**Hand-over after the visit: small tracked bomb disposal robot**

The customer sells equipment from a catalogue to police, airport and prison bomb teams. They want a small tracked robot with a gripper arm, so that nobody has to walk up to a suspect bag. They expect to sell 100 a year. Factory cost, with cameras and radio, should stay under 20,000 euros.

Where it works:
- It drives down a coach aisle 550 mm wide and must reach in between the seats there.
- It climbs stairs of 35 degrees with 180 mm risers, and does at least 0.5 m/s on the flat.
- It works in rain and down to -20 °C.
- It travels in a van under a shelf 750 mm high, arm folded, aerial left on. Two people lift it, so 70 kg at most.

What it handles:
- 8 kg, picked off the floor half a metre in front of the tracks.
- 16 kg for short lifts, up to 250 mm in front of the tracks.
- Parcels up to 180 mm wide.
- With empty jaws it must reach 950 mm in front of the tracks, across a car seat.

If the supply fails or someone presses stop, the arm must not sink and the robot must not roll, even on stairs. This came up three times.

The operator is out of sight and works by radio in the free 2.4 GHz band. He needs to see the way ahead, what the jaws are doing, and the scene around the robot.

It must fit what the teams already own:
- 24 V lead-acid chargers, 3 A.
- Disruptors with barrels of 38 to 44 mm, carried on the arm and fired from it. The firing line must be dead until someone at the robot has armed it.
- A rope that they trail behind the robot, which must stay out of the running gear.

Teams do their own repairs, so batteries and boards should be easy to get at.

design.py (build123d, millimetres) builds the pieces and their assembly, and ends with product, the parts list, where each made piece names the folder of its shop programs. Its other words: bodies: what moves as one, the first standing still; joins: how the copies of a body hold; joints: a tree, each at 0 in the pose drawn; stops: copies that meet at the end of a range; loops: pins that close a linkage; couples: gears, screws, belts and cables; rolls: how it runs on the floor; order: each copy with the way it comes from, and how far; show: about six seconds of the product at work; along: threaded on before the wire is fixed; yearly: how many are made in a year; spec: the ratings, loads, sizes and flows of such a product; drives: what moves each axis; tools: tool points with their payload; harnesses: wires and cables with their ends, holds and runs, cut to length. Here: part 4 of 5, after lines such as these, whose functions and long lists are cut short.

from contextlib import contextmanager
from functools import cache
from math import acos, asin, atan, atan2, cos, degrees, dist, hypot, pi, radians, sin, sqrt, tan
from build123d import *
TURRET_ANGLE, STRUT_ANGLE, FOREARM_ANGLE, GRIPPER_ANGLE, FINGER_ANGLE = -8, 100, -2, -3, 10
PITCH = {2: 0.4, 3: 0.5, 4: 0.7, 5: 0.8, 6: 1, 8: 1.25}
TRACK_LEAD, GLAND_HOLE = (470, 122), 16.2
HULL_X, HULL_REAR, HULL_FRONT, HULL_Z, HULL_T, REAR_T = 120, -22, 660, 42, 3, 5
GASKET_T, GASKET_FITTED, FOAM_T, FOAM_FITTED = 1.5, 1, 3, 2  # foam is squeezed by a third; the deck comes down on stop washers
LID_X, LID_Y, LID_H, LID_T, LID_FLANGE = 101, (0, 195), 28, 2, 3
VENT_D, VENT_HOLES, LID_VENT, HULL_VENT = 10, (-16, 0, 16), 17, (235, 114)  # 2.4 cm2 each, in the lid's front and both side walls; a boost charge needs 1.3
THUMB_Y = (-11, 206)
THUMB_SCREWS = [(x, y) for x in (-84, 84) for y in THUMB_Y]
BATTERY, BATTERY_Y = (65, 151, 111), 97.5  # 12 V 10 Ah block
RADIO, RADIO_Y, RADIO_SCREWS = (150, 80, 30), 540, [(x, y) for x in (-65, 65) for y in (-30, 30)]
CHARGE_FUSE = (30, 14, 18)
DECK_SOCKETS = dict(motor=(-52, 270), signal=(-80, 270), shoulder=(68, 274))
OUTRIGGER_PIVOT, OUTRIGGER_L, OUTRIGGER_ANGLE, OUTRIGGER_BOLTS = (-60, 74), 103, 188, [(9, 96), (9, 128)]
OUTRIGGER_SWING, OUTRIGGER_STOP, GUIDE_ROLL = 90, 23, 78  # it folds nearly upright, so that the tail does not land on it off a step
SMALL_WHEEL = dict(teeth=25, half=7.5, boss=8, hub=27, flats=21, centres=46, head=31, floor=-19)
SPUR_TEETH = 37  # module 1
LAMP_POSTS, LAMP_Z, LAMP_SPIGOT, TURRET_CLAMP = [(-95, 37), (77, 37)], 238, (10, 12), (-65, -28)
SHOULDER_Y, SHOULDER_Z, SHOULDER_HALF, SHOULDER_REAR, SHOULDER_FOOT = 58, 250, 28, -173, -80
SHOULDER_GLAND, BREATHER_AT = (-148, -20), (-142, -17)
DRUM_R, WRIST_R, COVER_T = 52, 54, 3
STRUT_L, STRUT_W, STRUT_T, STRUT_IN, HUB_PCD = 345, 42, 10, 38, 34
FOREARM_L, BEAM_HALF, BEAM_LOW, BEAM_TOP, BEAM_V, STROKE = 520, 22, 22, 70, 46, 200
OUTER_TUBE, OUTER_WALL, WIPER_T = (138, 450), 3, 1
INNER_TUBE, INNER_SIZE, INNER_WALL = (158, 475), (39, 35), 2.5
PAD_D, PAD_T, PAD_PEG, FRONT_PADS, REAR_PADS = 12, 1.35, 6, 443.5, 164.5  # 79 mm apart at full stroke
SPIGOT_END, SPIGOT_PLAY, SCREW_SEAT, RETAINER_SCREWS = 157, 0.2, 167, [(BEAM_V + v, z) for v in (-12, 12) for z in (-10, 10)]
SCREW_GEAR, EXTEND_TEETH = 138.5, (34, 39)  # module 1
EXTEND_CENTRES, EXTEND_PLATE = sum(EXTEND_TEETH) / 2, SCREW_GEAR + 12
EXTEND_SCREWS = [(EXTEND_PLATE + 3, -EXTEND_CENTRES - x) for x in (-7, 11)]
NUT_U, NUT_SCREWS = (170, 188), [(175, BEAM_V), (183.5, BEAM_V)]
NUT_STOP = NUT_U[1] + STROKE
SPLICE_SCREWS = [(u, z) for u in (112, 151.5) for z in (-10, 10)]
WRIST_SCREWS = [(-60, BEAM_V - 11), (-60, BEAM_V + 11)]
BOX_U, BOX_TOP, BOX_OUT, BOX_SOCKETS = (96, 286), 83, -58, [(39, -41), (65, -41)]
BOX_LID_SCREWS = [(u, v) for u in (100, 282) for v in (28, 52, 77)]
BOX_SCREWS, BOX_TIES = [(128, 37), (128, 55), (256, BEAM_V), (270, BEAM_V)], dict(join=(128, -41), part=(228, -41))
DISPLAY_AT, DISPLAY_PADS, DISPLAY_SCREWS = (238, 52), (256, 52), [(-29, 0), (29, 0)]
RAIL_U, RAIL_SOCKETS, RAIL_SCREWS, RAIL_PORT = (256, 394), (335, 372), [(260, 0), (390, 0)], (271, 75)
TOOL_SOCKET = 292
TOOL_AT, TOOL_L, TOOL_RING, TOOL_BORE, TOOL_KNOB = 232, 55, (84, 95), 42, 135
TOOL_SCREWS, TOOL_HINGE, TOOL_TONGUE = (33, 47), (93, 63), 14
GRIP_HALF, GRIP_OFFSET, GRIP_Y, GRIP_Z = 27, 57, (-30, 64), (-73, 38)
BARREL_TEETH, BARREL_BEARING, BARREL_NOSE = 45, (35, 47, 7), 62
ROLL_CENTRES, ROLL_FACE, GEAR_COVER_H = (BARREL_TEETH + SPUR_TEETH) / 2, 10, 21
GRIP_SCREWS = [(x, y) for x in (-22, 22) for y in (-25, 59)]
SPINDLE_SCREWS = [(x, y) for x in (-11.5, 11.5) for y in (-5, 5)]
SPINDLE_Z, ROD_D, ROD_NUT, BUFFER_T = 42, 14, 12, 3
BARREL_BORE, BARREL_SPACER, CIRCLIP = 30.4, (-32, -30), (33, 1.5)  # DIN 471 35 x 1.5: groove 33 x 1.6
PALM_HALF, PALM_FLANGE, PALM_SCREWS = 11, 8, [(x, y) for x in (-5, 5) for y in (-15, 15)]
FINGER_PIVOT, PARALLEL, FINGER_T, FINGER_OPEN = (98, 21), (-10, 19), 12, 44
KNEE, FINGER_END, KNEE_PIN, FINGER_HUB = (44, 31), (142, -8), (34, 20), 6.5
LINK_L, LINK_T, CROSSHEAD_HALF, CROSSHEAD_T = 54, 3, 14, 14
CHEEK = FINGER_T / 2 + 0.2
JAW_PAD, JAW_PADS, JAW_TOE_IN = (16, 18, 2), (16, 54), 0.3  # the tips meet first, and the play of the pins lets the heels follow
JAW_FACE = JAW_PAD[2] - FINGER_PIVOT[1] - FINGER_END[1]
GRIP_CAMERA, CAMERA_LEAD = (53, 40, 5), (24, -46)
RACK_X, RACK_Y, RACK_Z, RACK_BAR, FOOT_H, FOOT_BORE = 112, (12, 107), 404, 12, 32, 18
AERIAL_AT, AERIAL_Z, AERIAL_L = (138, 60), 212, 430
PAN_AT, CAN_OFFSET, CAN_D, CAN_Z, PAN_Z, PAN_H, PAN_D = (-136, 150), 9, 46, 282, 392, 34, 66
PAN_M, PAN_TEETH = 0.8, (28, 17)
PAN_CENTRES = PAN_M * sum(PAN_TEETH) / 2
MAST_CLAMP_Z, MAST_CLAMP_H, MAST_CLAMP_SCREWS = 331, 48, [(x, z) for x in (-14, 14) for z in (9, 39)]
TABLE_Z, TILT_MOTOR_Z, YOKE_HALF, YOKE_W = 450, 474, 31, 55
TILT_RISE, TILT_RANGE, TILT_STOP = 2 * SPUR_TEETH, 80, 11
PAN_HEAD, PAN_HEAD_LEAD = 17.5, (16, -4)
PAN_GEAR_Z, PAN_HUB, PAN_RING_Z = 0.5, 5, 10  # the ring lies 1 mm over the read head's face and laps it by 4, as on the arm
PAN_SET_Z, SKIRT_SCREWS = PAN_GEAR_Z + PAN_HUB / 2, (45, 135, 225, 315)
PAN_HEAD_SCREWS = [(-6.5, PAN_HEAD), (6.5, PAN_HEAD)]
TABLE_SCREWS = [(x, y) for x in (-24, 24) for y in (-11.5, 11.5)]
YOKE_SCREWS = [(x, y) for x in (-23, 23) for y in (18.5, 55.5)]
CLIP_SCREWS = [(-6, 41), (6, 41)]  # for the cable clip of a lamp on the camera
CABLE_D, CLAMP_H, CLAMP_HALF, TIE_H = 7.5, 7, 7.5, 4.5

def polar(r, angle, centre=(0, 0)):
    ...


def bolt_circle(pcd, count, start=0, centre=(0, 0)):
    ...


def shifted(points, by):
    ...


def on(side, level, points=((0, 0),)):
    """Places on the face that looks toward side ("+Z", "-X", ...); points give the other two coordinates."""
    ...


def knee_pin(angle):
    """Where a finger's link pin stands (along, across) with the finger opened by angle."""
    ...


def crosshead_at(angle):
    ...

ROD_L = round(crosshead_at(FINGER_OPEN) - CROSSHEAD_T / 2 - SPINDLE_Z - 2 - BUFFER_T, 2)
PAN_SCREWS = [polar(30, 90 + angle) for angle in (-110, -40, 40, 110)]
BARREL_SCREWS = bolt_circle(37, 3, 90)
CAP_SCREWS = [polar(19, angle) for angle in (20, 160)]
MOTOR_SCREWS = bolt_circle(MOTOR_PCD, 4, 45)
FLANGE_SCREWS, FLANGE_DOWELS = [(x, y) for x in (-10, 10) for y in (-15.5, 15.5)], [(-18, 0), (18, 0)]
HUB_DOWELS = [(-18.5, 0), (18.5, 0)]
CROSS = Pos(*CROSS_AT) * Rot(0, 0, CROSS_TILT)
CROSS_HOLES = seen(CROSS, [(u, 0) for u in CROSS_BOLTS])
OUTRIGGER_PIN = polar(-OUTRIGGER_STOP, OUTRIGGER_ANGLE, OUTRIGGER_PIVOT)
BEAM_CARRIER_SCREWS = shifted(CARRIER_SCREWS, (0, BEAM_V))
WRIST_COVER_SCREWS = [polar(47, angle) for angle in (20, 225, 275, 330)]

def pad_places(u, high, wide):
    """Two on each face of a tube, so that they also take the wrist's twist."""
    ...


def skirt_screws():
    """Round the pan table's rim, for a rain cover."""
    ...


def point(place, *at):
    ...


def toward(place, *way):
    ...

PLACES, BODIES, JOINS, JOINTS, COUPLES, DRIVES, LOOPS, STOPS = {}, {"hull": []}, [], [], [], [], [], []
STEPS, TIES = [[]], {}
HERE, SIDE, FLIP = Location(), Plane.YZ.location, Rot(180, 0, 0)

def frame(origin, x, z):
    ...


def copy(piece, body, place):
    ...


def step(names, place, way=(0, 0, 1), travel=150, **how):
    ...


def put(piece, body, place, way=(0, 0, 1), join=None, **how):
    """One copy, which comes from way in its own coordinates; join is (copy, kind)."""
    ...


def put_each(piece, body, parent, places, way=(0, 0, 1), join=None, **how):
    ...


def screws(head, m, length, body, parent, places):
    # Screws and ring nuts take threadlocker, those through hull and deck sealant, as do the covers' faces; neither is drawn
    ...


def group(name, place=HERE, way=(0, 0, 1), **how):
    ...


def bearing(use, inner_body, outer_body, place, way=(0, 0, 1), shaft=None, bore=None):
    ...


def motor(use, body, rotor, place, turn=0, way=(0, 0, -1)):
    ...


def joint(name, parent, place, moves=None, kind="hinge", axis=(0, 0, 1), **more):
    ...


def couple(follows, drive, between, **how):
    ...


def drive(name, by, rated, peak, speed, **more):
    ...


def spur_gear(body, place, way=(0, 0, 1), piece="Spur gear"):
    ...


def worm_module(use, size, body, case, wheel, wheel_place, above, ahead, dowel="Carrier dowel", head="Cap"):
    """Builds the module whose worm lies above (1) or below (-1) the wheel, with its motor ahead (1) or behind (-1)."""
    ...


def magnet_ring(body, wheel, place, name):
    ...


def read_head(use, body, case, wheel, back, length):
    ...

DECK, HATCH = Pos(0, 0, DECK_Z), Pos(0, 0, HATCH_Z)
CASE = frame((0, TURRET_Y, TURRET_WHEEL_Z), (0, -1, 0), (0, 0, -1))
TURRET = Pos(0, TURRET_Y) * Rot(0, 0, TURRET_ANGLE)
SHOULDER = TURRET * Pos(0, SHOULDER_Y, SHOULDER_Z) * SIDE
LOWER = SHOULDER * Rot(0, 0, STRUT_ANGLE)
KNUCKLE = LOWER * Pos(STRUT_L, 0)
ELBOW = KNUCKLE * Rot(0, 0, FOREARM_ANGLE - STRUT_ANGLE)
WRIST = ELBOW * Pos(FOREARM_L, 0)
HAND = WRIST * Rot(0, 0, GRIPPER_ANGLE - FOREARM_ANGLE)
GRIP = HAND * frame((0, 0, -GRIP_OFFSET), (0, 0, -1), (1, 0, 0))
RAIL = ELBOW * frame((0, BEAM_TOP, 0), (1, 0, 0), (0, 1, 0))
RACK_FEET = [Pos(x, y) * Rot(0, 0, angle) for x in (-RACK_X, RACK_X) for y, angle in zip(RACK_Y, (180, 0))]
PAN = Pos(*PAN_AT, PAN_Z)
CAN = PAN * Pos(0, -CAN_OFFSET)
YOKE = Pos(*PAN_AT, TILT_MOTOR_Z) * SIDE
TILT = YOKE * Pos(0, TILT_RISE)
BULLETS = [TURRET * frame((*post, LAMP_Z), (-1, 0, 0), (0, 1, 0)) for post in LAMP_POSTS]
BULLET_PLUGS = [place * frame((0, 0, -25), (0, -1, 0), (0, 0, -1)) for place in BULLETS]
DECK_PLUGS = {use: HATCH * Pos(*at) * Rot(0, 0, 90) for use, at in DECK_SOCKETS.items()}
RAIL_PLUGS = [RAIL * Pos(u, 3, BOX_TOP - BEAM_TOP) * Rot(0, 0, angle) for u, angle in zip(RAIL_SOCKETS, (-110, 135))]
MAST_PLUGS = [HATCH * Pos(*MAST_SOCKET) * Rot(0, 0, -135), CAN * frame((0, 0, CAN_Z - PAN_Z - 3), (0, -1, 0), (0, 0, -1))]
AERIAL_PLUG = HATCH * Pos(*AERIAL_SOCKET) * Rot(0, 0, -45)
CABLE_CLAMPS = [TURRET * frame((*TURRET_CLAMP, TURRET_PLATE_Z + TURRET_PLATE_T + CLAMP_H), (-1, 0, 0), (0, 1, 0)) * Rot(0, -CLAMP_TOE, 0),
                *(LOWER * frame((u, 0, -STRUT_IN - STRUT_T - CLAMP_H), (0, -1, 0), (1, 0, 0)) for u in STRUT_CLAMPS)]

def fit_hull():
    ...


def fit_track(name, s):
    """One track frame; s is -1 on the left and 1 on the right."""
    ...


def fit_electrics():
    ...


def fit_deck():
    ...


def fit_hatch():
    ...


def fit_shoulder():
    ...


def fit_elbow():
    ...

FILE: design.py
def fit_telescope():
    axis, (high, wide) = ELBOW * frame((0, BEAM_V, 0), (0, 0, -1), (1, 0, 0)), INNER_SIZE
    gear = put("Screw gear", "lead screw", axis * Pos(0, 0, SCREW_GEAR), (1, 0, 0))
    with group("lead screw and bearings", axis):
        screw = put("Lead screw", "lead screw", axis)
        put("Bearing retainer", "forearm", ELBOW * on("+X", SCREW_SEAT)[0], (0, 0, -1))
        for back in (7, 14):
            bearing("Screw", "lead screw", "forearm", axis * Pos(0, 0, SCREW_SEAT - back), (0, 0, -1), shaft=screw)
        put("Screw clip", "lead screw", axis * Pos(0, 0, SCREW_SEAT - 14.7), (-1, 0, 0), join=(screw, "snap"))
    screws("Countersunk", 3, 8, "forearm", ELBOW, on("+X", SCREW_SEAT + 3, RETAINER_SCREWS))
    screws("Set", 3, 4, "lead screw", axis * Pos(0, 0, SCREW_GEAR), on("+X", 6.5, [(0, 8)]))
    nut = put("Lead nut", "wrist carrier", ELBOW, (1, 0, 0), travel=250)
    clip = put("Stop clip", "lead screw", axis * Pos(0, 0, NUT_STOP), (-1, 0, 0), join=(screw, "snap"))
    with group("inner tube", axis, travel=250):
        inner = put("Inner tube", "wrist carrier", ELBOW)
        for place in on("-Z", wide / 2 - INNER_WALL, WRIST_SCREWS) + on("+Z", INNER_WALL - wide / 2, WRIST_SCREWS):
            put("Clinch nut", "wrist carrier", WRIST * place, join=(inner, "press"), path=[toward(WRIST * place, 0, 0, 8), toward(WRIST, 40, 0, 0)])
    for side, s in (("+Z", 1), ("-Z", -1)):
        screws("Countersunk", 3, 8, "wrist carrier", ELBOW, on(side, s * wide / 2, NUT_SCREWS))
    for place in pad_places(REAR_PADS, high, wide):
        put("Slide pad", "wrist carrier", ELBOW * place, join=(inner, "press"))
    with group("outer tube", axis, travel=350):
        outer = put("Outer tube", "forearm", ELBOW)
        put("Tool bracket", "forearm", ELBOW * Pos(TOOL_AT, 0, BEAM_HALF), join=(outer, "weld"))  # TIG
        for place in pad_places(FRONT_PADS, BEAM_TOP - BEAM_LOW - 2 * OUTER_WALL, 2 * (BEAM_HALF - OUTER_WALL)):
            put("Slide pad", "forearm", ELBOW * place * FLIP, join=(outer, "press"), path=[toward(ELBOW * place, 0, 0, -8), toward(ELBOW, 40, 0, 0)])
    put("Tube wiper", "forearm", ELBOW * on("+X", OUTER_TUBE[1], [(BEAM_V, 0)])[0], join=(outer, "glue"))
    put("Splice strap", "forearm", RAIL)
    screws("Button", 5, 8, "forearm", RAIL, on("+Z", 3, SPLICE_SCREWS[:2]))
    screws("Button", 5, 12, "forearm", RAIL, on("+Z", 3, SPLICE_SCREWS[2:]))
    screws("Button", 5, 10, "forearm", ELBOW, on("-Y", BEAM_LOW, SPLICE_SCREWS[2:]))
    put("Forearm box", "forearm", ELBOW, (0, 0, -1))
    screws("Button", 3, 6, "forearm", ELBOW, on("-Z", -BEAM_HALF - 3, BOX_SCREWS))
    mounts = put_each("Tie mount", "forearm", ELBOW, on("-Y", BOX_TOP - 3, BOX_TIES.values()), join=("Forearm box-1", "glue"), path=[toward(ELBOW, 0, -5, 0), toward(ELBOW, 0, 0, -60)])
    TIES.update(zip(BOX_TIES, mounts))
    beside = axis * Pos(EXTEND_CENTRES, 0)
    with group("extension motor", axis, (1, 0, 0)):
        put("Motor plate", "forearm", beside * Pos(0, 0, EXTEND_PLATE))
        pair = motor("Extension", "forearm", "extension motor", beside * Pos(0, 0, EXTEND_PLATE + 6) * FLIP)
        screws("Countersunk", 3, 12, "forearm", beside, on("-Z", EXTEND_PLATE, MOTOR_SCREWS))
        pinion = spur_gear("extension motor", beside * Pos(0, 0, SCREW_GEAR), (0, 0, -1), "Extension gear")
    screws("Button", 3, 8, "forearm", ELBOW, on("-Y", BEAM_LOW, EXTEND_SCREWS))
    for piece, place in zip(("Motor socket", "Signal socket"), on("-X", BOX_U[0], BOX_SOCKETS)):
        put(piece, "forearm", ELBOW * place * Rot(0, 0, 30))
    with group("socket rail", RAIL):
        put("Socket rail", "forearm", RAIL)
        put_each("Small socket", "forearm", HERE, RAIL_PLUGS)
        put("Tool socket", "forearm", RAIL * Pos(TOOL_SOCKET, 3, BOX_TOP - BEAM_TOP))
    screws("Countersunk", 3, 16, "forearm", ELBOW, on("+Y", BOX_TOP, RAIL_SCREWS))
    with group("box lid", ELBOW, (0, 0, -1)):
        put("Box lid", "forearm", ELBOW * Pos(0, 0, BOX_OUT - 2))
        put("Stroke display", "forearm", ELBOW * on("-Z", BOX_OUT - 2, [DISPLAY_AT])[0])
        screws("Button", 3, 6, "forearm", ELBOW, on("+Z", BOX_OUT, shifted(DISPLAY_SCREWS, DISPLAY_AT)))
    screws("Button", 3, 8, "forearm", ELBOW, on("-Z", BOX_OUT - 2, BOX_LID_SCREWS))
    joint("extension", "forearm", axis * Pos(0, 0, FRONT_PADS), "wrist carrier", "slide", range=[0, STROKE])
    joint("lead screw", "forearm", axis * Pos(0, 0, SCREW_SEAT - 7))
    joint("extension motor", "forearm", beside * Pos(0, 0, EXTEND_PLATE + 6))
    STOPS.extend([{"joint": "extension", "at": 0, "between": [nut, "Bearing retainer-1"]}, {"joint": "extension", "at": STROKE, "between": [nut, clip]}])
    couple("lead screw", "extension", (screw, nut), ratio=-120, unit=True)
    couple("extension motor", "lead screw", (pinion, gear), ratio=-EXTEND_TEETH[0] / EXTEND_TEETH[1])
    drive("extension", pair, 700, 800, 18)  # with 8 kg at full stroke the pads drag with 300 N; the encoder halts it short of its stops


def fit_fingers():
    travel, front = crosshead_at(FINGER_ANGLE), CROSSHEAD_T / 2
    flat = GRIP * frame((0, 0, 0), (0, 0, 1), (0, 1, 0))
    with group("push rod", GRIP):
        rod = put("Push rod", "crosshead", GRIP * Pos(0, 0, travel - front))
        buffer = put("Rod buffer", "crosshead", GRIP * on("-Z", travel - front - ROD_L)[0], join=(rod, "glue"))
    palm = put("Palm", "roll", GRIP)
    screws("Cap", 4, 16, "roll", GRIP, on("+Z", BARREL_NOSE + PALM_FLANGE, PALM_SCREWS))
    put("Crosshead", "crosshead", flat * Pos(travel, 0), (1, 0, 0))
    screws("Button", 8, 25, "crosshead", GRIP, on("+Z", travel + front))
    pads = []
    for name, half in (("left", flat), ("right", flat * FLIP)):
        finger, guide, jaw, link = (f"{name} {part}" for part in ("finger", "finger guide", "jaw", "link"))
        knee, swing = knee_pin(FINGER_ANGLE), Rot(0, 0, FINGER_ANGLE)
        pivot, outer = half * Pos(*FINGER_PIVOT) * swing, half * Pos(*FINGER_PIVOT) * Pos(*PARALLEL) * swing
        tip = pivot * Pos(*FINGER_END) * swing.inverse()
        strap = half * Pos(*knee) * Rot(0, 0, degrees(asin((CROSSHEAD_HALF - knee[1]) / LINK_L)))
        for piece, body, place in (("Finger", finger, pivot), ("Finger guide", guide, outer)):
            put(piece, body, place, (0, 1, 0))
            put("Finger pin", "roll", place * Pos(0, 0, -PALM_HALF), join=(palm, "press"))
            joint(body, "roll", place)
        with group(jaw, tip, (1, 0, 0)):
            blade = put("Jaw", jaw, tip)
            faces = on("-Y", JAW_FACE + JAW_TOE_IN, [(JAW_PADS[0], 0)]) + on("-Y", JAW_FACE, [(JAW_PADS[1], 0)])
            pads.append(put_each("Jaw pad", jaw, tip, faces, join=(blade, "glue"))[1])
        put_each("Jaw pin", jaw, tip, on("+Z", -9, [(0, 0), PARALLEL]), join=(blade, "press"))
        for face in on("+Z", CHEEK) + on("-Z", -CHEEK):
            put("Finger link", link, strap * face)
        for along in (0, LINK_L):
            pin = put("Link pin", link, strap * Pos(along, 0))
            put("Pin clip", link, strap * Pos(along, 0, -CHEEK - LINK_T - 0.7) * Rot(0, 0, -90), (-1, 0, 0), join=(pin, "snap"))
        joint(jaw, finger, tip)
        joint(link, finger, strap)
        LOOPS.append({"between": [link, "crosshead"], "at": point(strap, LINK_L, 0, 0), "axis": toward(strap, 0, 0, 1)})
        LOOPS.append({"between": [jaw, guide], "at": point(tip, *PARALLEL, 0), "axis": toward(tip, 0, 0, 1)})
    ends = [round(crosshead_at(angle) - travel, 2) for angle in (FINGER_OPEN, 0)]
    joint("grip", "roll", GRIP * Pos(0, 0, FINGER_PIVOT[0]), "crosshead", "slide", range=ends)  # the jaws open 200 mm
    joint("grip spindle", "roll", GRIP * Pos(0, 0, SPINDLE_Z))
    STOPS.extend([{"joint": "grip", "at": ends[0], "between": [buffer, "Grip motor-1"]}, {"joint": "grip", "at": ends[1], "between": pads}])
    couple("grip spindle", "grip", ("Grip motor shaft-1", rod), ratio=-360 / PITCH[6])


def fit_gripper():
    rear, front = GRIP_Z
    body = put("Gripper body", "gripper", GRIP)
    above = GRIP * Pos(0, ROLL_CENTRES) * Rot(0, 0, 90)
    pair = motor("Roll", "gripper", "roll motor", above * Pos(0, 0, front - 4))
    screws("Countersunk", 3, 10, "gripper", above, on("+Z", front, MOTOR_SCREWS))
    for place in on("+Z", front - BARREL_BEARING[2]) + on("-Z", -30 + BARREL_BEARING[2]):
        bearing("Barrel", "roll", "gripper", GRIP * place, bore=body)
    with group("roll barrel", GRIP):
        barrel = put("Roll barrel", "roll", GRIP)
        spindle = motor("Grip", "roll", "grip spindle", GRIP * Pos(0, 0, SPINDLE_Z))
        screws("Countersunk", 3, 25, "roll", GRIP, on("+Z", BARREL_NOSE, SPINDLE_SCREWS))
    put("Barrel spacer", "roll", GRIP * Pos(0, 0, BARREL_SPACER[0]), (0, 0, -1), join=(barrel, "press"))
    put("Circlip", "roll", GRIP * Pos(0, 0, BARREL_SPACER[0] - CIRCLIP[1]), (0, 0, -1), join=(barrel, "snap"))
    plug = put("Barrel plug", "roll", GRIP * Pos(0, 0, -42), (0, 0, -1), join=(barrel, "press"))  # last, as it swells the end that the bearings pass over
    pinion = put("Roll pinion", "roll motor", above * Pos(0, 0, 39.5))
    screws("Set", 3, 4, "roll motor", above * Pos(0, 0, 39.5), on("+Y", 8, [(0, ROLL_FACE + 2.8)]))
    put("Gear cover", "gripper", GRIP * Pos(0, 0, front))
    screws("Countersunk", 3, 25, "gripper", GRIP, on("+Z", front + GEAR_COVER_H, GRIP_SCREWS))
    with group("gripper back", GRIP, (0, 0, -1)):
        put("Gripper back", "gripper", GRIP * Pos(0, 0, rear - 4))
        ring = [copy("Slip ring stator", "gripper", GRIP * Pos(0, 0, rear)), copy("Slip ring rotor", "roll", GRIP * Pos(0, 0, rear))]
        step(ring, GRIP)
        JOINS.append([ring[1], plug, "press"])
        screws("Countersunk", 3, 10, "gripper", GRIP, on("-Z", rear - 4, [(-6, 0), (6, 0)]))
        put("Gland", "gripper", GRIP * on("-Z", rear - 4, [(0, 30)])[0])
    screws("Countersunk", 3, 10, "gripper", GRIP, on("-Z", rear - 4, GRIP_SCREWS))
    with group("gripper camera", GRIP, (1, 0, 0)):
        plate = GRIP * on("+X", GRIP_HALF)[0]
        put("Camera plate", "gripper", plate)
        put("Gripper camera", "gripper", GRIP * Pos(*GRIP_CAMERA), (1, 0, 0))
        screws("Countersunk", 4, 10, "gripper", plate, on("-Z", 0, [(GRIP_CAMERA[1], GRIP_CAMERA[2] + z) for z in (12, 36)]))
    screws("Button", 4, 10, "gripper", plate, on("+Z", 4, [(26, -6), (54, -6)]))
    put("Camera grommet", "gripper", plate * Pos(*CAMERA_LEAD), join=(body, "press"))
    with group("wrist shaft", HAND):
        shaft = put("Wrist shaft", "gripper", HAND)
        put_each("Small dowel", "gripper", HAND, on("-Z", GRIP_HALF - GRIP_OFFSET + 4, FLANGE_DOWELS), join=(shaft, "press"))
    screws("Cap", 4, 10, "gripper", HAND, on("+Z", -27, FLANGE_SCREWS))
    put("V-ring", "gripper", HAND * on("-Z", -BEAM_HALF)[0], (0, 0, -1), join=(shaft, "press"))
    joint("wrist roll", "gripper", GRIP, "roll")
    joint("roll motor", "gripper", above * Pos(0, 0, front - 4))
    couple("roll motor", "wrist roll", (pinion, barrel), ratio=-BARREL_TEETH / SPUR_TEETH)
    fit_fingers()
    drive("wrist roll", pair, 8, 12, 60)
    drive("grip", spindle, 950, 1400, 6)  # at the peak the jaws press with 195 N shut and 350 N open


def fit_wrist():
    with group("wrist", WRIST, (1, 0, 0)):
        housing = put("Wrist housing", "wrist carrier", WRIST)
        read_head("wrist", "wrist carrier", WRIST, SMALL_WHEEL, -BEAM_HALF, 8)
        put("Small gland", "wrist carrier", WRIST * on("-X", -WRIST_R, [(1, -12)])[0])
        bearing("Wrist", "gripper", "wrist carrier", WRIST * Pos(0, 0, -15), bore=housing)
        with group("wrist gearing", WRIST):
            worm, pair = worm_module("Wrist", "Small", "wrist carrier", WRIST, SMALL_WHEEL, HAND, 1, -1, head="Button")
            with group("wrist wheel", WRIST, (0, -1, 0)):
                gear = put("Small worm wheel", "gripper", HAND)
                magnet_ring("gripper", SMALL_WHEEL, HAND, gear)
        screws("Countersunk", 3, 8, "wrist carrier", WRIST, on("-Z", -BEAM_HALF, BEAM_CARRIER_SCREWS))
    screws("Countersunk", 4, 10, "wrist carrier", WRIST, on("-Z", -BEAM_HALF, WRIST_SCREWS))
    joint("wrist pitch", "wrist carrier", WRIST, "gripper", range=[FOREARM_ANGLE - GRIPPER_ANGLE + end for end in (-90, 90)])
    with group("gripper", WRIST, (0, 0, -1)):
        fit_gripper()
    bearing("Wrist", "gripper", "wrist carrier", WRIST * Pos(0, 0, 8))
    put("Shaft cap", "gripper", HAND)
    screws("Countersunk", 6, 16, "gripper", HAND, on("+Z", 18))
    put("Wrist cover", "wrist carrier", WRIST)
    screws("Countersunk", 3, 8, "wrist carrier", WRIST, on("+Z", BEAM_HALF, WRIST_COVER_SCREWS + BEAM_CARRIER_SCREWS))
    screws("Countersunk", 4, 10, "wrist carrier", WRIST, on("+Z", BEAM_HALF, WRIST_SCREWS))
    couple("wrist worm", "wrist pitch", (worm, gear), ratio=-SMALL_WHEEL["teeth"])
    drive("wrist pitch", pair, 29, 48, 18)


def fit_arm():
    right, left = STRUT_IN + STRUT_T, -STRUT_IN - STRUT_T
    pattern = bolt_circle(HUB_PCD, 6, 30)
    put("Strut", "lower link", LOWER * Pos(0, 0, STRUT_IN))
    screws("Cap", 5, 18, "lower link", LOWER, on("+Z", right, pattern))
    put("Cross member", "lower link", LOWER * CROSS * frame((0, -6, 0), (1, 0, 0), (0, 1, 0)))
    screws("Hex", 6, 20, "lower link", LOWER, on("+Z", right, CROSS_HOLES))
    put("Strut", "lower link", LOWER * Pos(0, 0, left), (0, 0, -1))
    screws("Cap", 5, 18, "lower link", LOWER, on("-Z", left, pattern))
    screws("Countersunk", 6, 20, "lower link", LOWER, on("-Z", left, CROSS_HOLES))
    with group("forearm", ELBOW, (0, 1, 0)):
        fit_elbow()
        fit_telescope()
        fit_wrist()
    screws("Cap", 5, 18, "lower link", KNUCKLE, on("+Z", right, pattern))
    screws("Cap", 5, 18, "lower link", KNUCKLE, on("-Z", left, pattern))
    for use, place in (("Shoulder", LOWER), ("Elbow", KNUCKLE)):
        for number, turn in enumerate((HERE, FLIP), 1):
            put_each("Hub dowel", "lower link", place * turn, on("+Z", right - 18, HUB_DOWELS), join=(f"{use} hub-{number}", "press"))
    clamp = ELBOW * frame((TOOL_AT, 0, 0), (0, 0, 1), (-1, 0, 0))
    base = put("Tool clamp", "forearm", clamp, (1, 0, 0))
    screws("Cap", 6, 25, "forearm", clamp, on("+X", TOOL_RING[0] - 10, [(v, 0) for v in TOOL_SCREWS]))
    put("Tool cap", "tool cap", clamp, (1, 0, 0))
    put("Hinge pin", "forearm", clamp * Pos(*TOOL_HINGE, -TOOL_L / 2), join=(base, "press"))
    put("Star knob", "forearm", clamp * on("+X", TOOL_RING[0] + 23, [(TOOL_KNOB, 0)])[0])
    joint("tool cap", "forearm", clamp * Pos(*TOOL_HINGE), range=[0, 12.7], holds_by="hand")
    for piece, place in zip(("Drive camera", "Drive lamp"), BULLETS):
        with group(piece.lower(), place, (0, 1, 0), travel=30):
            put(piece, "turret", place)
            put("Lamp spigot", "turret", place * on("-Y", -20)[0])
        screws("Set", 4, 5, "turret", place, on("+Z", (LAMP_SPIGOT[0] - 1) / 2 + 5, [(0, -20 - LAMP_SPIGOT[1] / 2)]))


def fit_camera_head():
    left, right = YOKE * Rot(0, 180, 0) * Pos(0, 0, YOKE_HALF), YOKE * Pos(0, 0, YOKE_HALF)
    with group("tilt drive", left):
        arm = put("Gear arm", "pan", left)
        pair = motor("Tilt", "pan", "tilt motor", left)
        screws("Countersunk", 3, 12, "pan", left, on("+Z", 6, MOTOR_SCREWS))
        put("Idler stud", "pan", left * Pos(0, SPUR_TEETH), join=(arm, "press"))
        bearing("Tilt", "camera", "pan", left * Pos(0, TILT_RISE), (0, 0, -1), bore=arm)
    screws("Countersunk", 3, 12, "pan", left, on("+Z", 6, BARREL_SCREWS))
    with group("zoom camera", YOKE):
        put("Zoom camera", "camera", TILT)
        for side in (left, right):
            place = side * Pos(0, TILT_RISE)
            if side is left:
                put("Trunnion", "camera", place)
            else:
                with group("stop trunnion", place):
                    trunnion = put("Trunnion", "camera", place)
                    pin = put("Small dowel", "camera", place * Pos(0, -TILT_STOP, -3.5), join=(trunnion, "press"))
            screws("Countersunk", 3, 8, "camera", place, on("+Z", -0.5, bolt_circle(20, 2)))
        hood = TILT * frame((-4, 26, 0), (0, 0, 1), (0, 1, 0))
        put("Rain hood", "camera", hood)
        screws("Cap", 4, 8, "camera", hood, on("+Z", 2, [(-8, 0), (8, 0)]))
    with group("idle arm", right):
        arm = put("Idle arm", "pan", right)
        bearing("Tilt", "camera", "pan", right * Pos(0, TILT_RISE), (0, 0, -1), bore=arm)
    screws("Countersunk", 3, 25, "pan", right, on("+Z", 20, BARREL_SCREWS))
    screws("Button", 3, 6, "pan", right, on("+Z", 20, CLIP_SCREWS))
    put("Motor cap", "pan", right * Pos(0, 0, 20))
    screws("Countersunk", 3, 20, "pan", right, on("+Z", 35, CAP_SCREWS))
    first = spur_gear("tilt motor", left * Pos(0, 0, 7))
    last = spur_gear("camera", left * Pos(0, TILT_RISE, 7))
    idler = put("Spur gear", "tilt idler", left * Pos(0, SPUR_TEETH, 7) * Rot(0, 0, 180 / SPUR_TEETH))
    put("Yoke cover", "pan", left * Pos(0, 0, 6))
    screws("Countersunk", 3, 20, "pan", left, on("+Z", 20.5, YOKE_SCREWS))
    joint("camera tilt", "pan", TILT, "camera", range=[-TILT_RANGE, TILT_RANGE])
    STOPS.extend({"joint": "camera tilt", "at": at, "between": [pin, arm]} for at in (-TILT_RANGE, TILT_RANGE))
    joint("tilt idler", "pan", left * Pos(0, SPUR_TEETH, 12), axis=(0, 0, -1))
    joint("tilt motor", "pan", left, axis=(0, 0, -1))
    couple("tilt idler", "camera tilt", (idler, last), ratio=-1)
    couple("tilt motor", "tilt idler", (first, idler), ratio=-1)
    drive("camera tilt", pair, 1, 1.5, 30)


def fit_mast():
    leg = Pos(-RACK_X, RACK_Y[1], MAST_CLAMP_Z)
    with group("camera post", HERE, (0, 1, 0)):
        can = put("Pan can", "hull", CAN)
        put("Mast clamp", "hull", leg, (0, -1, 0), join=(can, "weld"))  # TIG
        shaft, phase = PAN * Pos(0, -PAN_CENTRES), 90 - 180 / PAN_TEETH[1]
        pair = motor("Pan", "hull", "pan motor", shaft * Pos(0, 0, -4), phase)
        screws("Cap", 2, 8, "hull", shaft, on("+Z", 0, bolt_circle(17, 2)))
        pinion = put("Pan pinion", "pan motor", shaft * Pos(0, 0, PAN_GEAR_Z) * Rot(0, 0, phase))
        screws("Set", 3, 4, "pan motor", shaft * Rot(0, 0, phase), on("+X", 5.5, [(0, PAN_SET_Z)]))
        put("Read head", "hull", PAN * Pos(0, PAN_HEAD) * Rot(0, 0, -90))
        screws("Cap", 3, 10, "hull", PAN, on("-Z", -4, PAN_HEAD_SCREWS))
        with group("pan spindle"):
            housing = put("Pan housing", "hull", PAN)
            bearing("Pan", "pan", "hull", PAN * Pos(0, 0, 15), (0, 0, -1), bore=housing)
            put("Pan spacer", "pan", PAN * Pos(0, 0, 23))
            bearing("Pan", "pan", "hull", PAN * Pos(0, 0, 26), bore=housing)
            with group("pan table"):
                table = put("Pan table", "pan", PAN)
                for place in on("+Z", TABLE_Z - PAN_Z - 17) + on("-Y", -36, [(0, TABLE_Z - PAN_Z - 6)]):
                    put("Camera grommet", "pan", PAN * place, join=(table, "press"))
                put("Tilt barrel", "pan", YOKE, (0, 1, 0))
                screws("Countersunk", 3, 30, "pan", PAN, on("-Z", PAN_H + 1, TABLE_SCREWS))
                for place in skirt_screws():
                    screws("Button", 3, 6, "pan", PAN, [place])
            with group("pan gear", HERE, (0, 0, -1)):
                gear = put("Pan gear", "pan", PAN * Pos(0, 0, PAN_GEAR_Z))
                put("Pan magnet ring", "pan", PAN * Pos(0, 0, PAN_RING_Z), join=(gear, "glue"))
            screws("Set", 3, 4, "pan", PAN, on("+X", 9.5, [(0, PAN_SET_Z)]))
            screws("Set", 4, 5, "hull", PAN, on("+X", 32.5, [(0, PAN_SET_Z)]))
        screws("Cap", 3, 10, "hull", PAN, on("-Z", -4, PAN_SCREWS))
        fit_camera_head()
        with group("can bottom", HERE, (0, 0, -1)):
            put("Can bottom", "hull", CAN * Pos(0, 0, CAN_Z - PAN_Z))
            put("Small socket", "hull", MAST_PLUGS[1])
        for side, x in (("+X", CAN_D / 2), ("-X", -CAN_D / 2)):
            screws("Button", 3, 8, "hull", CAN, on(side, x, [(0, CAN_Z - PAN_Z + 4)]))
    put("Clamp cap", "hull", leg, path=[[0, -20, 0], [-80, 0, 0]])
    screws("Countersunk", 4, 20, "hull", leg, on("-Y", -12.5, MAST_CLAMP_SCREWS))
    joint("camera pan", "hull", PAN * Pos(0, 0, 24), "pan", range=[-180, 180])
    joint("pan motor", "hull", shaft)
    couple("pan motor", "camera pan", (pinion, gear), ratio=-PAN_TEETH[0] / PAN_TEETH[1])
    drive("camera pan", pair, 1, 1.5, 40)


def fit_rear():
    put("Lid gasket", "hull", DECK)
    with group("battery lid"):
        flange = put("Lid flange", "hull", DECK * Pos(0, 0, FOAM_FITTED))
        place = DECK * Pos(0, BATTERY_Y, FOAM_FITTED + LID_FLANGE + LID_H) * FLIP
        lid = put("Battery lid", "hull", place, (0, 0, -1), join=(flange, "weld"))  # TIG
        put("Vent", "hull", place * on("+Y", LID_T - BATTERY_Y, [(0, LID_VENT)])[0], join=(lid, "glue"), path=[[0, -30, 0], [0, 0, -60]])
    for piece, y in zip(("Thumb screw", "Lid knob"), THUMB_Y):
        put_each(piece, "hull", DECK, on("+Z", FOAM_FITTED + LID_FLANGE, [at for at in THUMB_SCREWS if at[1] == y]))
    with group("rack"):
        top = Pos(0, 0, RACK_Z + RACK_BAR / 2)
        rails = [put("Rack rail", "hull", top * Pos(0, RACK_Y[0]))]
        rungs = put_each("Rack rung", "hull", top, on("+Y", RACK_Y[0] + RACK_BAR / 2, [(-65, 0), (65, 0)]), join=(rails[0], "weld"))  # TIG
        rails.append(put("Rack rail", "hull", top * Pos(0, RACK_Y[1]), (0, 1, 0)))
        JOINS.extend([rung, rails[1], "weld"] for rung in rungs)
        for x in (-RACK_X, RACK_X):
            for y, rail in zip(RACK_Y, rails):
                put("Rack leg", "hull", DECK * Pos(x, y, FOOT_H - FOOT_BORE), (0, 0, -1), join=(rail, "weld"))
        put("Antenna bracket", "hull", Pos(RACK_X, 0, AERIAL_Z), (0, 0, -1))
        screws("Set", 4, 5, "hull", HERE, on("+X", RACK_X + RACK_BAR / 2 + 5, [(y, AERIAL_Z + 5) for y in RACK_Y]))
    for foot in RACK_FEET:
        screws("Set", 4, 5, "hull", DECK * foot, on("+Y", RACK_BAR / 2 + 5, [(0, FOOT_H - 8)]))
    TIES["rack foot"] = put("Tie mount", "hull", DECK * on("-X", -HULL_X, [(RACK_Y[1], 19)])[0], join=("Rack foot-2", "glue"))
    put("Antenna", "hull", Pos(*AERIAL_AT, AERIAL_Z + 10))
    fit_mast()


def fit_outrigger():
    pivot = SIDE * Pos(*OUTRIGGER_PIVOT, -0.15) * Rot(0, 0, OUTRIGGER_ANGLE)
    pin = put("Outrigger stop", "hull", SIDE * Pos(*OUTRIGGER_PIN, -22), (0, 0, -1), join=("Outrigger bracket-1", "press"), travel=30)
    put("Outrigger bush", "outrigger", pivot * Pos(0, 0, 12), travel=30)
    for place in on("+Z", 24.3) + on("-Z", 12):
        put("Outrigger knuckle", "outrigger", pivot * place, (1, 0, 0))
    with group("outrigger", pivot, (1, 0, 0)):
        put("Guide axle", "outrigger", pivot * Pos(OUTRIGGER_L, 0, -12))
        put("Tether guide", "tether guide", pivot * Pos(OUTRIGGER_L, 0, -11.8), (0, 0, -1))
        arm = put("Outrigger arm", "outrigger", pivot * Pos(0, 0, -22), (0, 0, -1))
        screws("Button", 6, 20, "outrigger", pivot, on("-Z", -22, [(OUTRIGGER_L, 0)]))
    screws("Cap", 8, 80, "outrigger", pivot, on("-Z", -22))
    put("Lock nut", "outrigger", pivot * Pos(0, 0, 48.3))
    joint("outrigger", "hull", pivot * Pos(0, 0, 18), axis=(0, 0, -1), range=[0, OUTRIGGER_SWING], holds_by="load")
    joint("tether guide", "outrigger", pivot * Pos(OUTRIGGER_L, 0, 27))
    STOPS.extend({"joint": "outrigger", "at": at, "between": [arm, pin]} for at in (0, OUTRIGGER_SWING))


def fit_plugs():
    for place in CABLE_CLAMPS:
        put("Cable clamp", "turret" if place is CABLE_CLAMPS[0] else "lower link", place * Rot(0, 0, 180), (0, -1, 0))
    for use, place in DECK_PLUGS.items():
        put(f"Angled {use} plug", "hull", place)
    for use, place in zip(("motor", "signal"), on("-X", BOX_U[0], BOX_SOCKETS)):
        put(f"Straight {use} plug", "forearm", ELBOW * place)
    for place in BULLET_PLUGS:
        put("Yellow plug", "turret", place)
    put("Black plug", "forearm", RAIL_PLUGS[0])
    put("Yellow plug", "forearm", RAIL_PLUGS[1])
    for place in MAST_PLUGS:
        put("Black plug", "hull", place)
    put("Coax plug", "hull", AERIAL_PLUG)
    for place in CABLE_CLAMPS:
        body = "turret" if place is CABLE_CLAMPS[0] else "lower link"
        put("Cable clamp", body, place, (0, 1, 0))
        screws("Cap", 4, 20, body, place, on("+Y", CLAMP_H))


fit_hull()
fit_track("left", -1)
fit_track("right", 1)
fit_electrics()
fit_deck()
fit_hatch()
fit_shoulder()
fit_arm()
fit_rear()
fit_outrigger()
fit_plugs()


# ---------------------------------------------------------------- wiring

# VBAT   24 V 27 A   two blocks in series, through the main switch and its 30 A breaker
# CHARGE 29 V 3 A    from the socket on the hatch through a diode and a 5 A fuse straight to the blocks: they are charged with the main switch off
# VMOT   24 V 25 A   from VBAT through a self-resetting breaker and the contactor; the tracks take 20 A, and 38 A for seconds
# VARM   24 V 15 A   fused from VMOT, for arm and camera head; each driver limits its own current
# +24V   24 V 4 A    fused from VBAT ahead of the motors' breaker; +12V (2 A) for the radio alone, +5V (1 A) for the controller alone
# outlets            two more converters feed cameras, lamp and sensors; each outlet has its own self-resetting fuses (+12V_ARM, +5V_ARM and so on)
# STOP   24 V 2 A    from +24V through the stop button: contactor coil, track brakes and arming key
# track motors 10 A, brakes          power board, BTN8982 pairs and a FET    Left track, Right track
# stop button, arming key, charger   power board                             Stop and key, Deck charge, Charge, Battery plus
# tool outlet, 4 A for 10 ms         power board, capacitor, relay and FET   Deck arm signals, Arm signals, Forearm
# turret 3 A, read head              control board, DRV8245                  Turret
# shoulder 4.5 A, read head          control board, DRV8245                  Deck shoulder, Shoulder (also drive camera and lamp)
# elbow 3 A, read head               control board, DRV8245                  Deck arm motors and signals, Arm motors and signals, Forearm
# extension, its encoder, display    control board, DRV8874                  the same
# wrist, read head                   control board, DRV8876                  the same, then Wrist
# roll, grip, gripper camera         control board, DRV8876 each             the same, then Gripper, the slip ring and Grip
# pan, read head, tilt, zoom camera  control board, DRV8876 each, serial     Deck mast, Camera post, Camera head
# radio and video encoder            control board, serial port              Radio, Radio coax, Antenna
# Each video line is a balanced twisted pair, in a screen of its own wherever it shares a cable or sleeve with motor wires. Pins 1 and 2,
# 3 and 4 and so on of a paired cable are twisted together. Screens end on the sockets' shells, and so on the hull, which the radio's case ties to GND.


def poles(*motors):
    return [f"{name}_{leg}" for name in motors for leg in "AB"]


def video(*numbers):
    return [f"VIDEO{number}_{leg}" for number in numbers for leg in "PN"]

PINS = {
    "stop": ["+24V", "STOP"],
    "key": ["VKEY", "VTOOL"],
    "charge": ["CHARGE", "GND"],
    "tool": poles("TOOL"),
    "left": [*poles("LEFT"), "STOP", "BRAKE"],
    "right": [*poles("RIGHT"), "STOP", "BRAKE"],
    "power": ["VARM", "VARM", "+24V", "GND", "GND", "GND"],
    "link": ["GND", "LEFT_A_IN", "LEFT_B_IN", "LEFT_IS", "GND", "SUPPLY_LEVEL", "VMOT_LEVEL", "TOOL_LIVE", "STOP_OK", "KEY_ON",
             "RUN", "TRACKS_ON", "BRAKE_OFF", "TOOL_ARM", "TOOL_FIRE", "FIRE_OK", "RIGHT_IS", "RIGHT_A_IN", "RIGHT_B_IN", "GND"],
    "turret": [*poles("TURRET"), "+5V_TURRET", "GND", "TURRET_ANGLE"],
    "shoulder": [*poles("SHOULDER"), "+5V_SHOULDER", "GND", "SHOULDER_ANGLE", "GND", "+12V_SHOULDER", "LAMP", *video(1)],
    "arm motors": poles("ELBOW", "EXTEND", "WRIST", "ROLL", "GRIP"),
    "arm signals": ["+5V_ARM", "GND", "ELBOW_ANGLE", "WRIST_ANGLE", "+12V_ARM", "DISPLAY", *video(2), "COUNT_1", "COUNT_2", *poles("TOOL")],
    "mast": [*poles("PAN", "TILT"), "+12V_MAST", "GND", *video(3), "+5V_MAST", "PAN_ANGLE", "ZOOM_TX", "ZOOM_RX"],
    "radio": ["+12V", "GND", "TX", "RX", "GND", *video(1, 2, 3)],
    "wrist": [*poles("WRIST"), "+5V_ARM", "GND", "WRIST_ANGLE"],
    "gripper": [*poles("ROLL", "GRIP"), "+12V_ARM", "GND", *video(2)],
}
HARNESSES = []
X, Y, Z = (Vector(v) for v in ((1, 0, 0), (0, 1, 0), (0, 0, 1)))
AMPS = dict(VBAT=27, LEFT=10, RIGHT=10, VARM=6, SHOULDER=4.5, TURRET=3, ELBOW=3, CHARGE=3, VCHARGE=3, EXTEND=2.6, WRIST=1.5, GRIP=1.3, ROLL=0.8, VKEY=0.8, VTOOL=0.8, TOOL=0.8)
PAIRED = "twisted pairs, each in its own screen"
COLOURS = "red black brown blue orange violet yellow green grey white".split() * 2


def amps(net):
    return AMPS.get(net.removesuffix("_A").removesuffix("_B"), 0.3)


def end(name, by, place, at, out, **more):
    return {"on": name, "by": by, "at": point(place, *at), "out": toward(place, *out), **more}


def header(board, ref, **more):
    return {"board": f"{board} board-1", "ref": ref, **more}


def strip(body, place, at, along):
    return {"by": "strip", "body": body, "at": point(place, *at), "along": toward(place, *along)}


def hold(place, at, along, **by):
    return {**by, "at": point(place, *at), "along": toward(place, *along)}


def via(place, *points):
    return [point(place, *p) for p in points]


def twisted(*way):
    return {"via": list(way), "cover": "twisted"}


def placed(name):
    piece, number = name.rsplit("-", 1)
    return PLACES[piece][int(number) - 1]


def socket_back(name, count, **more):
    depth, pcd = (-5, 8) if name.split()[0].lower() in DECK_SOCKETS else (-4, 5.5)
    cups = {str(k + 1): point(placed(name), *at, depth) for k, at in enumerate(bolt_circle(pcd, count))}
    return end(name, "solder", placed(name), (0, 0, depth), -Z, pins=cups, **more)


def motor_tabs(use, length, **more):
    return end(f"{use} motor-1", "solder", placed(f"{use} motor-1"), (0, 0, -length), -Z, **more)


def plugged(socket, plug, by, keyed="by its number of pins"):
    at, out = {"Angled": ((68, 0, 50), X), "Straight": ((0, 0, 56), Z)}.get(plug.split()[0], ((28, 0, 19), X))
    return end(socket, by, placed(plug), at, out, drawn=plug, after=plug, fitted_in_place=True, keyed=keyed)


def coded(use, style):
    return plugged(f"{use.title()} socket-{1 if style == 'Angled' else 2}", f"{style} {use} plug-1", "M17 12", "by the insert's coding")


def gland(name):
    return hold(placed(name), (0, 0, 9), Z, by=name)


def tie(use, across):
    return hold(placed(TIES[use]), (0, 0, TIE_H + across / 2), X, tie=TIES[use])


def grommet(number):
    return hold(placed(f"Camera grommet-{number}"), (0, 0, -0.5), Z, by=f"Camera grommet-{number}")


def head_lead(number, side=1):
    return end(f"Read head-{number}", "lead", placed(f"Read head-{number}"), (0, 10 * side, 4), Y * side)


def wires(size, start, pins, finish, nets=None, less=()):
    """nets, from pin 1 of finish onward, are taken from where they stand in pins at start; those in less run as pairs."""
    numbers = [pins.index(net) for net in nets] if nets else range(len(pins))
    return [[pins[k], f"{start}.{k + 1}", f"{finish}.{n + 1}", f"{size} {COLOURS[k]}", amps(pins[k])] for n, k in enumerate(numbers) if pins[k] not in less]


def twisted_pair(two, start, pins, finish, nets=None, kind="0.14 screened", d=2.6):
    cores = [[net, str(pins.index(net) + 1), str((nets or pins).index(net) + 1), colour, amps(net)] for net, colour in zip(two, ("white", "blue"))]
    return {"kind": f"2x{kind} twisted pair", "d": d, "from": start, "to": finish, "cores": cores}


def cable(kind, d, start, finish, nets, less=()):
    cores = [[net, str(k + 1), str(k + 1), COLOURS[k], amps(net)] for k, net in enumerate(nets) if net not in less]
    return {"kind": f"{len(cores)}x{kind}", "d": d, "from": start, "to": finish, "cores": cores}


def harness(name, after, ends, runs, wires=(), cables=(), **holds):
    HARNESSES.append({"name": name, "after": after, "ends": ends, "holds": holds, "runs": runs, "wires": list(wires), "cables": list(cables)})


def sensing(use, outlet=None):
    return [f"+5V_{outlet or use}", "GND", f"{use}_ANGLE"]


def head_cable(start, pins, nets):
    return {"kind": "3x0.08 PTFE cable", "d": 1.8, "from": start, "to": "head", "cores": [[net, str(pins.index(net) + 1), str(k + 1), COLOURS[k], amps(net)] for k, net in enumerate(nets)]}


def viewing(number):
    return [f"+12V_{('SHOULDER', 'ARM', 'MAST')[number - 1]}", "GND", *video(number)]


def wire_hull():
    def terminal(number, x):
        return end(f"Battery-{number}", "spade 6.3", placed(f"Battery-{number}"), (x, 52, BATTERY[2] + 5.4), -Y)

    def tab(y):
        return end("Main switch-1", "spade 6.3", placed("Main switch-1"), (0, y, -36), -Z)

    def fuse(side):
        return end("Charge fuse-1", "lead", placed("Charge fuse-1"), (side * CHARGE_FUSE[0] / 2, 0, CHARGE_FUSE[2] / 4), X * side)

    heavy = "AWG12 silicone"  # bears 38 A
    harness("Battery link", "@battery strap", dict(a=terminal(1, 20), b=terminal(2, -20)), [["a", 46, [0, 120, 164], "b"]], wires(heavy, "a", ["VBAT"], "b"))
    harness("Battery plus", "@battery strap", dict(a=terminal(2, 20), b=tab(12), fuse=fuse(1)),  # the 6 mm2 spade takes both wires
            [{"via": ["a", 60, [66, 119, 161], "strap", 78, "b"], "cover": "sleeve"}, ["a", 62, [44, 106, 165], "fuse"]],
            [*wires(heavy, "a", ["VBAT"], "b"), ["VBAT", "a.1", "fuse.1", "AWG18 silicone red", AMPS["CHARGE"]]], strap=tie("strap", 5.2))
    harness("Supply", "@battery strap", dict(plug=header("Power", "J1"), minus=terminal(1, -20), plus=tab(-12)),
            [["plug", 135, [-55, 222, 122], [-98, 205, 120], "left", 145, [-104, 126, 123], [-82, 106, 136], [-66, 112, 164], "minus"], ["plug", 190, [-10, 215, 118], [85, 205, 116], "right", 150, "plus"]],
            [["GND", "plug.1", "minus.1", f"{heavy} black", AMPS["VBAT"]], ["VBAT", "plug.2", "plus.1", f"{heavy} red", AMPS["VBAT"]]], left=tie("left supply", 4.6), right=tie("right supply", 4.6))
    harness("Charge", "@battery strap", dict(plug=header("Power", "J10"), fuse=fuse(-1)),
            [["plug", 150, [-84, 220, 104], [-106, 170, 94], "wall", 175, [-104, 70, 100], [-88, 66, 138], [-60, 88, 166], "fuse"]], wires("AWG18 silicone", "plug", ["VCHARGE"], "fuse"), wall=tie("left bay", 2.4))
    ends = dict(stop=header("Power", "J4"), key=header("Power", "J9"), button=end("Stop button-1", "lead", placed("Stop button-1"), (0, 0, -26), -Z),
                switch=end("Arming switch-1", "lead", placed("Arming switch-1"), (0, 0, -24), -Z))
    runs = [["stop", 62, [22, 220, 96], "front"], ["key", 46, "front"], {"via": ["front", 135, [100, 185, 98], "wall", 125, [106, 50, 86], "rear"], "cover": "braid"},
            ["rear", 48, "button"], ["rear", 115, [10, 14, 98], "switch"]]
    harness("Stop and key", "@electronics", ends, runs, cables=[cable("0.25 twisted pair", 2.2, name, top, PINS[name]) for name, top in (("stop", "button"), ("key", "switch"))],
            front=hold(HERE, (60, 210, 98), X), wall=tie("right bay", 4.5), rear=hold(HERE, (72, 14, 88), X))
    for number, (name, s) in enumerate((("left", -1), ("right", 1)), 1):
        entry = f"Track gland-{number}"
        ends = dict(plug=header("Power", f"J{number + 1}", keyed="by length", fitted_in_place=True),
                    motor=end(f"Track motor-{number}", "lead", placed(f"Track motor-{number}"), (-165, 0, 29), -X))
        run = ["plug", 228, [s * 62, 315, 126], [s * 64, 385, 138], [s * 72, 445, 130], "entry", 104, [s * 134, *TRACK_LEAD], [s * 158, 482, 128], "motor"]
        harness(f"{name.title()} track", "@electronics", ends, [run], cables=[cable("1.5 cable", CABLE_D, "plug", "motor", PINS[name])], entry=gland(entry))
    harness("Board power", "@electronics", dict(a=header("Power", "J5"), b=header("Control", "J1")), [["a", 75, [-16, 311, 112], "b"]], wires("AWG18 silicone", "a", PINS["power"], "b"))
    harness("Board link", "@electronics", dict(a=header("Power", "J6", exit=[0, 1, 0]), b=header("Control", "J2", exit=[0, -1, 0])), [["a", 34, "b"]],
            cables=[{"kind": "ribbon 20-way", "from": "a", "to": "b", "amps": 0.1}])
    radio, back = placed("Radio-1"), -RADIO[1] / 2
    pairs = [twisted_pair(video(k), "plug", PINS["radio"], "radio", kind="0.14", d=1.7) for k in (1, 2, 3)]
    harness("Radio", "@electronics", dict(plug=header("Control", "J8"), radio=end("Radio-1", "JST XH 11", radio, (25, back - 7, 15), -Y, row=[1, 0, 0])),
            [{"via": ["plug", 125, [50, 420, 95], [30, 460, 66], "radio"], "cover": "braid"}], cables=[cable("0.25 cable", 4.2, "plug", "radio", PINS["radio"], video(1, 2, 3)), *pairs])
    harness("Radio coax", "@electronics", dict(radio=end("Radio-1", "SMA", radio, (62, back - 8, 15), -Y), deck=end("Coax socket-1", "SMA", placed("Coax socket-1"), (0, 0, -4), -Z)),
            [["radio", 215, [80, 450, 68], [106, 400, 92], "wall", 200, [108, 235, 96], [96, 195, 98], [84, 215, 100], "deck"]], cables=[{"kind": "coax RG316", "d": 2.5, "from": "radio", "to": "deck", "amps": 0.1}], wall=tie("right coax", 2.5))


def wire_deck():
    """The hatch is wired on the bench. Its leads are long enough to stand it on the deck while they are plugged."""
    screened = dict(shoulder=[twisted_pair(video(1), "plug", PINS["shoulder"], "top"), twisted_pair(poles("SHOULDER"), "plug", PINS["shoulder"], "top", kind="0.5 screened", d=3.6)],
                    mast=[twisted_pair(video(3), "plug", PINS["mast"], "top")])
    for name, board, ref, socket, kind, way in (
        ("charge", "Power", "J8", "Charge socket-1", ("0.75 cable", 5.4), [260, [-44, 236, 102], [-5, 275, 118], [25, 325, 126], [45, 290, 128]]),
        ("arm motors", "Control", "J3", "Motor socket-1", ("0.34 robot cable", CABLE_D), [280, [-40, 352, 112], [-5, 378, 120], [18, 345, 134], [2, 300, 134], [-28, 275, 130]]),
        ("shoulder", "Control", "J5", "Shoulder socket-1", ("0.14 cable", 4), [280, [56, 350, 104], [36, 385, 112], [66, 400, 120], [82, 360, 126], [70, 297, 128]]),
        ("mast", "Control", "J6", "Small socket-1", ("0.14 cable", 5), [280, [-84, 392, 96], [-88, 416, 114], [-94, 380, 134], [-92, 262, 132]]),
    ):
        ends = dict(plug=header(board, ref, fitted_in_place=True, keyed="by its number of pins"), top=socket_back(socket, len(PINS[name])))
        pairs = screened.get(name, [])
        rest = cable(*kind, "plug", "top", PINS[name], [core[0] for pair in pairs for core in pair["cores"]])
        harness(f"Deck {name}", "Charge socket-1", ends, [{"via": ["plug", *way, "top"], **({"cover": "braid"} if pairs else {})}], cables=[rest, *pairs])
    nets = PINS["arm signals"]
    ends = dict(plug=header("Control", "J4", fitted_in_place=True), tool=header("Power", "J7", fitted_in_place=True), top=socket_back("Signal socket-1", 12))
    harness("Deck arm signals", "Charge socket-1", ends,
            [{"via": ["plug", 280, [-72, 350, 102], [-68, 400, 116], [-72, 370, 136], [-78, 295, 134], "top"], "cover": "braid"},
             ["tool", 280, [64, 262, 100], [40, 315, 108], [-30, 305, 122], [-72, 274, 122], "top"]],
            cables=[cable("0.14 cable", 4.5, "top", "plug", nets[:-2], video(2)), twisted_pair(video(2), "top", nets, "plug"), twisted_pair(PINS["tool"], "top", nets, "tool", PINS["tool"], "0.25 screened", 3)])
    nets = PINS["turret"]
    harness("Turret", "@electronics", dict(plug=header("Control", "J7", fitted_in_place=True), motor=motor_tabs("Turret", 95), head=head_lead(1)),
            [["plug", 130, [10, 384, 112], [-30, 384, 106], "motor"], ["plug", 160, [10, 425, 118], *via(CASE, (66, 6, -16.5), (44, 5, -16.5)), "head"]],
            cables=[head_cable("plug", nets, sensing("TURRET")), cable("0.5 twisted pair", 2.7, "plug", "motor", poles("TURRET"))])


def wire_shoulder():
    nets, lamp, (u, v) = PINS["shoulder"], ["+12V_SHOULDER", "LAMP"], SHOULDER_GLAND
    ends = dict(deck=coded("shoulder", "Angled"), fan=strip("turret", SHOULDER, (SHOULDER_REAR + 6, v, 0), X),
                motor=end("Shoulder motor-1", "solder", SHOULDER, (-144, -33, 0), Y), head=head_lead(2),
                left=strip("turret", SHOULDER, (u, v, -21), Z), right=strip("turret", SHOULDER, (u, v, 21), -Z),
                camera=plugged("Drive camera-1", "Yellow plug-1", "M12 4", "by length"), lamp=plugged("Drive lamp-1", "Yellow plug-2", "M12 4", "by length"))
    runs = [["deck", 405, [95, 388, 228], [118, 340, 248], [60, 290, 252], [-8, 318, 240], "rear", 15, "fan"], twisted("fan", 32, "motor"),
            ["fan", 155, *via(SHOULDER, (-130, -12, -6), (-60, -16, -16), (-40, -3, -17)), "head"],
            twisted("fan", 33, "left"), ["left", 16, "port", 155, *via(TURRET, (-75, -82, 222), (-95, -50, 194), (-95, -20, 188)), "camera"],
            ["fan", 33, "right"], ["right", 16, "starboard", 145, *via(TURRET, (68, -82, 222), (77, -50, 194), (77, -20, 188)), "lamp"]]
    inside = wires("AWG20 PTFE", "fan", nets, "motor", poles("SHOULDER"))
    for name, some in (("left", viewing(1)), ("right", lamp)):
        inside += wires("AWG28 PTFE", "fan", nets, name, some)
    cables = [cable(f"0.34 screened robot cable, {PAIRED}", CABLE_D, "deck", "fan", nets), cable("0.14 cable, twisted pairs", 4, "left", "camera", viewing(1)), cable("0.25 cable", 4, "right", "lamp", lamp)]
    cables.append(head_cable("fan", [*nets[:3], None, *nets[4:]], sensing("SHOULDER")))  # the angle is paired with a return of its own
    harness("Shoulder", "Small gland-1", ends, runs, inside, cables, rear=gland("Large gland-1"), port=gland("Small gland-1"), starboard=gland("Small gland-2"))
    for number, (name, use, s, kind, loops) in enumerate((("arm motors", "motor", -1, "0.34 robot cable", (415, 74, 375, 340)), ("arm signals", "signal", 1, f"0.14 screened robot cable, {PAIRED}", (400, 69, 360, 365))), 1):
        holds = {key: hold(place, (s * CLAMP_HALF, 0, 0), Z, by=f"Cable clamp-{k}") for k, (key, place) in enumerate(zip(("base", "low", "high"), CABLE_CLAMPS), 1)}
        x, v = TURRET_CLAMP[0] - s * CLAMP_HALF, BOX_SOCKETS[number - 1][0]
        slack = [[a, y + 6 * s, z] for y, angle in ((362, 5), (382, 60), (408, 115), (436, 170), (468, 230)) for a, z in [polar(52 - 6 * s, angle, (-68, 252))]]  # the turret's slack stands in one turn clear of the belt, and does not lie flat
        run = ["deck", loops[0], *slack, "base", loops[1], "wing", loops[2], *via(TURRET, (x, 75, 184), (x, 112, 245), (x + 4, 66, 335)), "low", 116, "high", loops[3],
               *via(ELBOW, (-30, -8, -66 - 4 * s), (-85, v - 10, -60 - 4 * s), (-30, v + 12, -46)), "box"]
        ends = dict(deck=coded(use, "Angled"), box=coded(use, "Straight"))
        harness(name.capitalize(), "Straight signal plug-1", ends, [run], cables=[cable(kind, CABLE_D, "deck", "box", PINS[name])], wing=tie(use, CABLE_D), **holds)


def wire_forearm():
    motors, signals, wrist, gripper = (PINS[name] for name in ("arm motors", "arm signals", "wrist", "gripper"))
    ends = dict(motors=socket_back("Motor socket-2", 10), signals=socket_back("Signal socket-2", 12), elbow=end("Elbow motor-1", "solder", ELBOW, (114, BEAM_V, -13), -Z), head=head_lead(3),
                extension=motor_tabs("Extension", 90), display=end("Stroke display-1", "solder", ELBOW, (*DISPLAY_PADS, BOX_OUT - 2), Z),
                **{name: socket_back(socket, count, after=socket) for name, socket, count in (("wrist", "Small socket-2", 5), ("gripper", "Small socket-3", 8), ("tool", "Tool socket-1", 2))})
    runs = [["motors", 38, "elbow"], ["signals", 155, *via(ELBOW, (114, 50, -32), (110, 32, -18), (60, 30.5, -15.5), (44, 24, -15), (33, 12, -15)), "head"],
            ["motors", 50, "join"], ["signals", 29, "join"], ["join", 100, "part"], ["part", 70, *via(ELBOW, (262, 64, -38)), "extension"], ["part", 80, *via(ELBOW, (268, 68, -50), (272, 40, -48)), "display"],
            ["part", 70, *via(ELBOW, (268, 75, -32), (272, 75, -18)), "rail"], ["rail", 18, "tool"], ["rail", 65, *via(ELBOW, (305, 73, -14)), "wrist"], ["rail", 100, *via(ELBOW, (345, 73, -14)), "gripper"]]
    inside = wires("AWG20 PTFE", "motors", motors, "elbow", poles("ELBOW")) + wires("AWG26 PTFE", "signals", signals, "tool", PINS["tool"])
    extension = [*poles("EXTEND"), "+5V_ARM", "GND", "COUNT_1", "COUNT_2"]
    pairs = [head_cable("signals", signals, sensing("ELBOW", "ARM")), twisted_pair(video(2), "signals", signals, "gripper", gripper, "0.08 screened", 2)]
    for name, nets in (("extension", extension), ("display", ["+5V_ARM", "GND", "DISPLAY"]), ("wrist", wrist), ("gripper", gripper[:-2])):
        for two in zip(nets[::2], nets[1::2]):
            start = ("motors", motors) if two[0] in motors else ("signals", signals)
            size = ("0.34", 2.3) if amps(two[0]) > 2 else ("0.14", 1.7) if amps(two[0]) > 0.5 else ("0.08", 1.4)
            pairs.append(twisted_pair(two, *start, name, nets, *size))
        if len(nets) % 2:
            inside.append([nets[-1], f"signals.{signals.index(nets[-1]) + 1}", f"{name}.{len(nets)}", "AWG28 PTFE yellow", amps(nets[-1])])
    harness("Forearm", "@socket rail", ends, runs, inside, pairs, join=tie("join", 7), part=tie("part", 7), rail=hold(ELBOW, (280, 73.5, -11), X))

    ends = dict(rail=plugged("Small socket-2", "Black plug-1", "M12 5"), fan=strip("wrist carrier", WRIST, (-48.5, 1, -12), X), head=head_lead(4, -1),
                motor=end("Wrist motor-1", "solder", WRIST, (-104, BEAM_V - 8, -7.6), (0, -0.725, -0.689)))
    runs = [["rail", 420, *via(ELBOW, (300, 75, 68), (275, 5, 62), (295, -20, 10), (380, -5, -12)), "entry", 14.5, "fan"], ["fan", 23, "head"],
            ["fan", 95, *via(WRIST, (-44, 10, -12), (-46, 25, -10), (-58, 31.5, -11), (-90, 31.5, -12)), "motor"]]
    harness("Wrist", "@wrist gearing", ends, runs, wires("AWG26 PTFE", "fan", wrist, "motor", poles("WRIST")) + wires("AWG28 PTFE", "fan", wrist, "head", sensing("WRIST", "ARM")),
            [cable("0.14 robot cable", 4, "rail", "fan", wrist)], entry=gland("Small gland-3"))

    (y, z), rear = CAMERA_LEAD, GRIP_Z[0]
    ends = dict(rail=plugged("Small socket-3", "Yellow plug-3", "M12 8"), fan=strip("gripper", GRIP, (0, 30, rear + 2), Z), roll=motor_tabs("Roll", 78, after="Roll motor-1"),
                ring=end("Slip ring stator-1", "solder", GRIP, (0, 11, rear + 18), Y, after="Slip ring stator-1"), side=strip("gripper", GRIP, (GRIP_HALF - 6, y, z), -X), camera=end("Gripper camera-1", "lead", GRIP, GRIP_CAMERA, -Z))
    runs = [["rail", 520, *via(ELBOW, (318, 80, -58), (295, 0, -62), (315, -90, -60), (378, -70, -58), (388, 10, -57)), "entry", 15, "fan"],
            twisted("fan", 34, "roll"), twisted("fan", 28, "ring"), twisted("fan", 38, "side"), ["side", 80, *via(GRIP, (GRIP_HALF + 3, y, z), (49, 34, -32)), "camera"]]
    inside = [wire for name, some in (("roll", poles("ROLL")), ("ring", poles("GRIP")), ("side", viewing(2))) for wire in wires("AWG26 PTFE", "fan", gripper, name, some)]
    cables = [cable(f"0.14 screened robot cable, {PAIRED}", 6, "rail", "fan", gripper), cable("0.14 cable, twisted pairs", 4, "side", "camera", viewing(2))]
    harness("Gripper", "Camera grommet-1", ends, runs, inside, cables, entry=gland("Gland-1"))
    ends = dict(ring=end("Slip ring rotor-1", "solder", GRIP, (0, 0, rear + 36), Z, after="Slip ring rotor-1"), motor=end("Grip motor-1", "lead", placed("Grip motor-1"), (0, 0, -68), -Z))
    harness("Grip", "@gripper back", ends, [["ring", 55, *via(GRIP, (10, 0, rear + 41), (0, 11, rear + 41.5), (-10, 0, rear + 42)), "motor"]], wires("AWG26 PTFE", "ring", poles("GRIP"), "motor"))
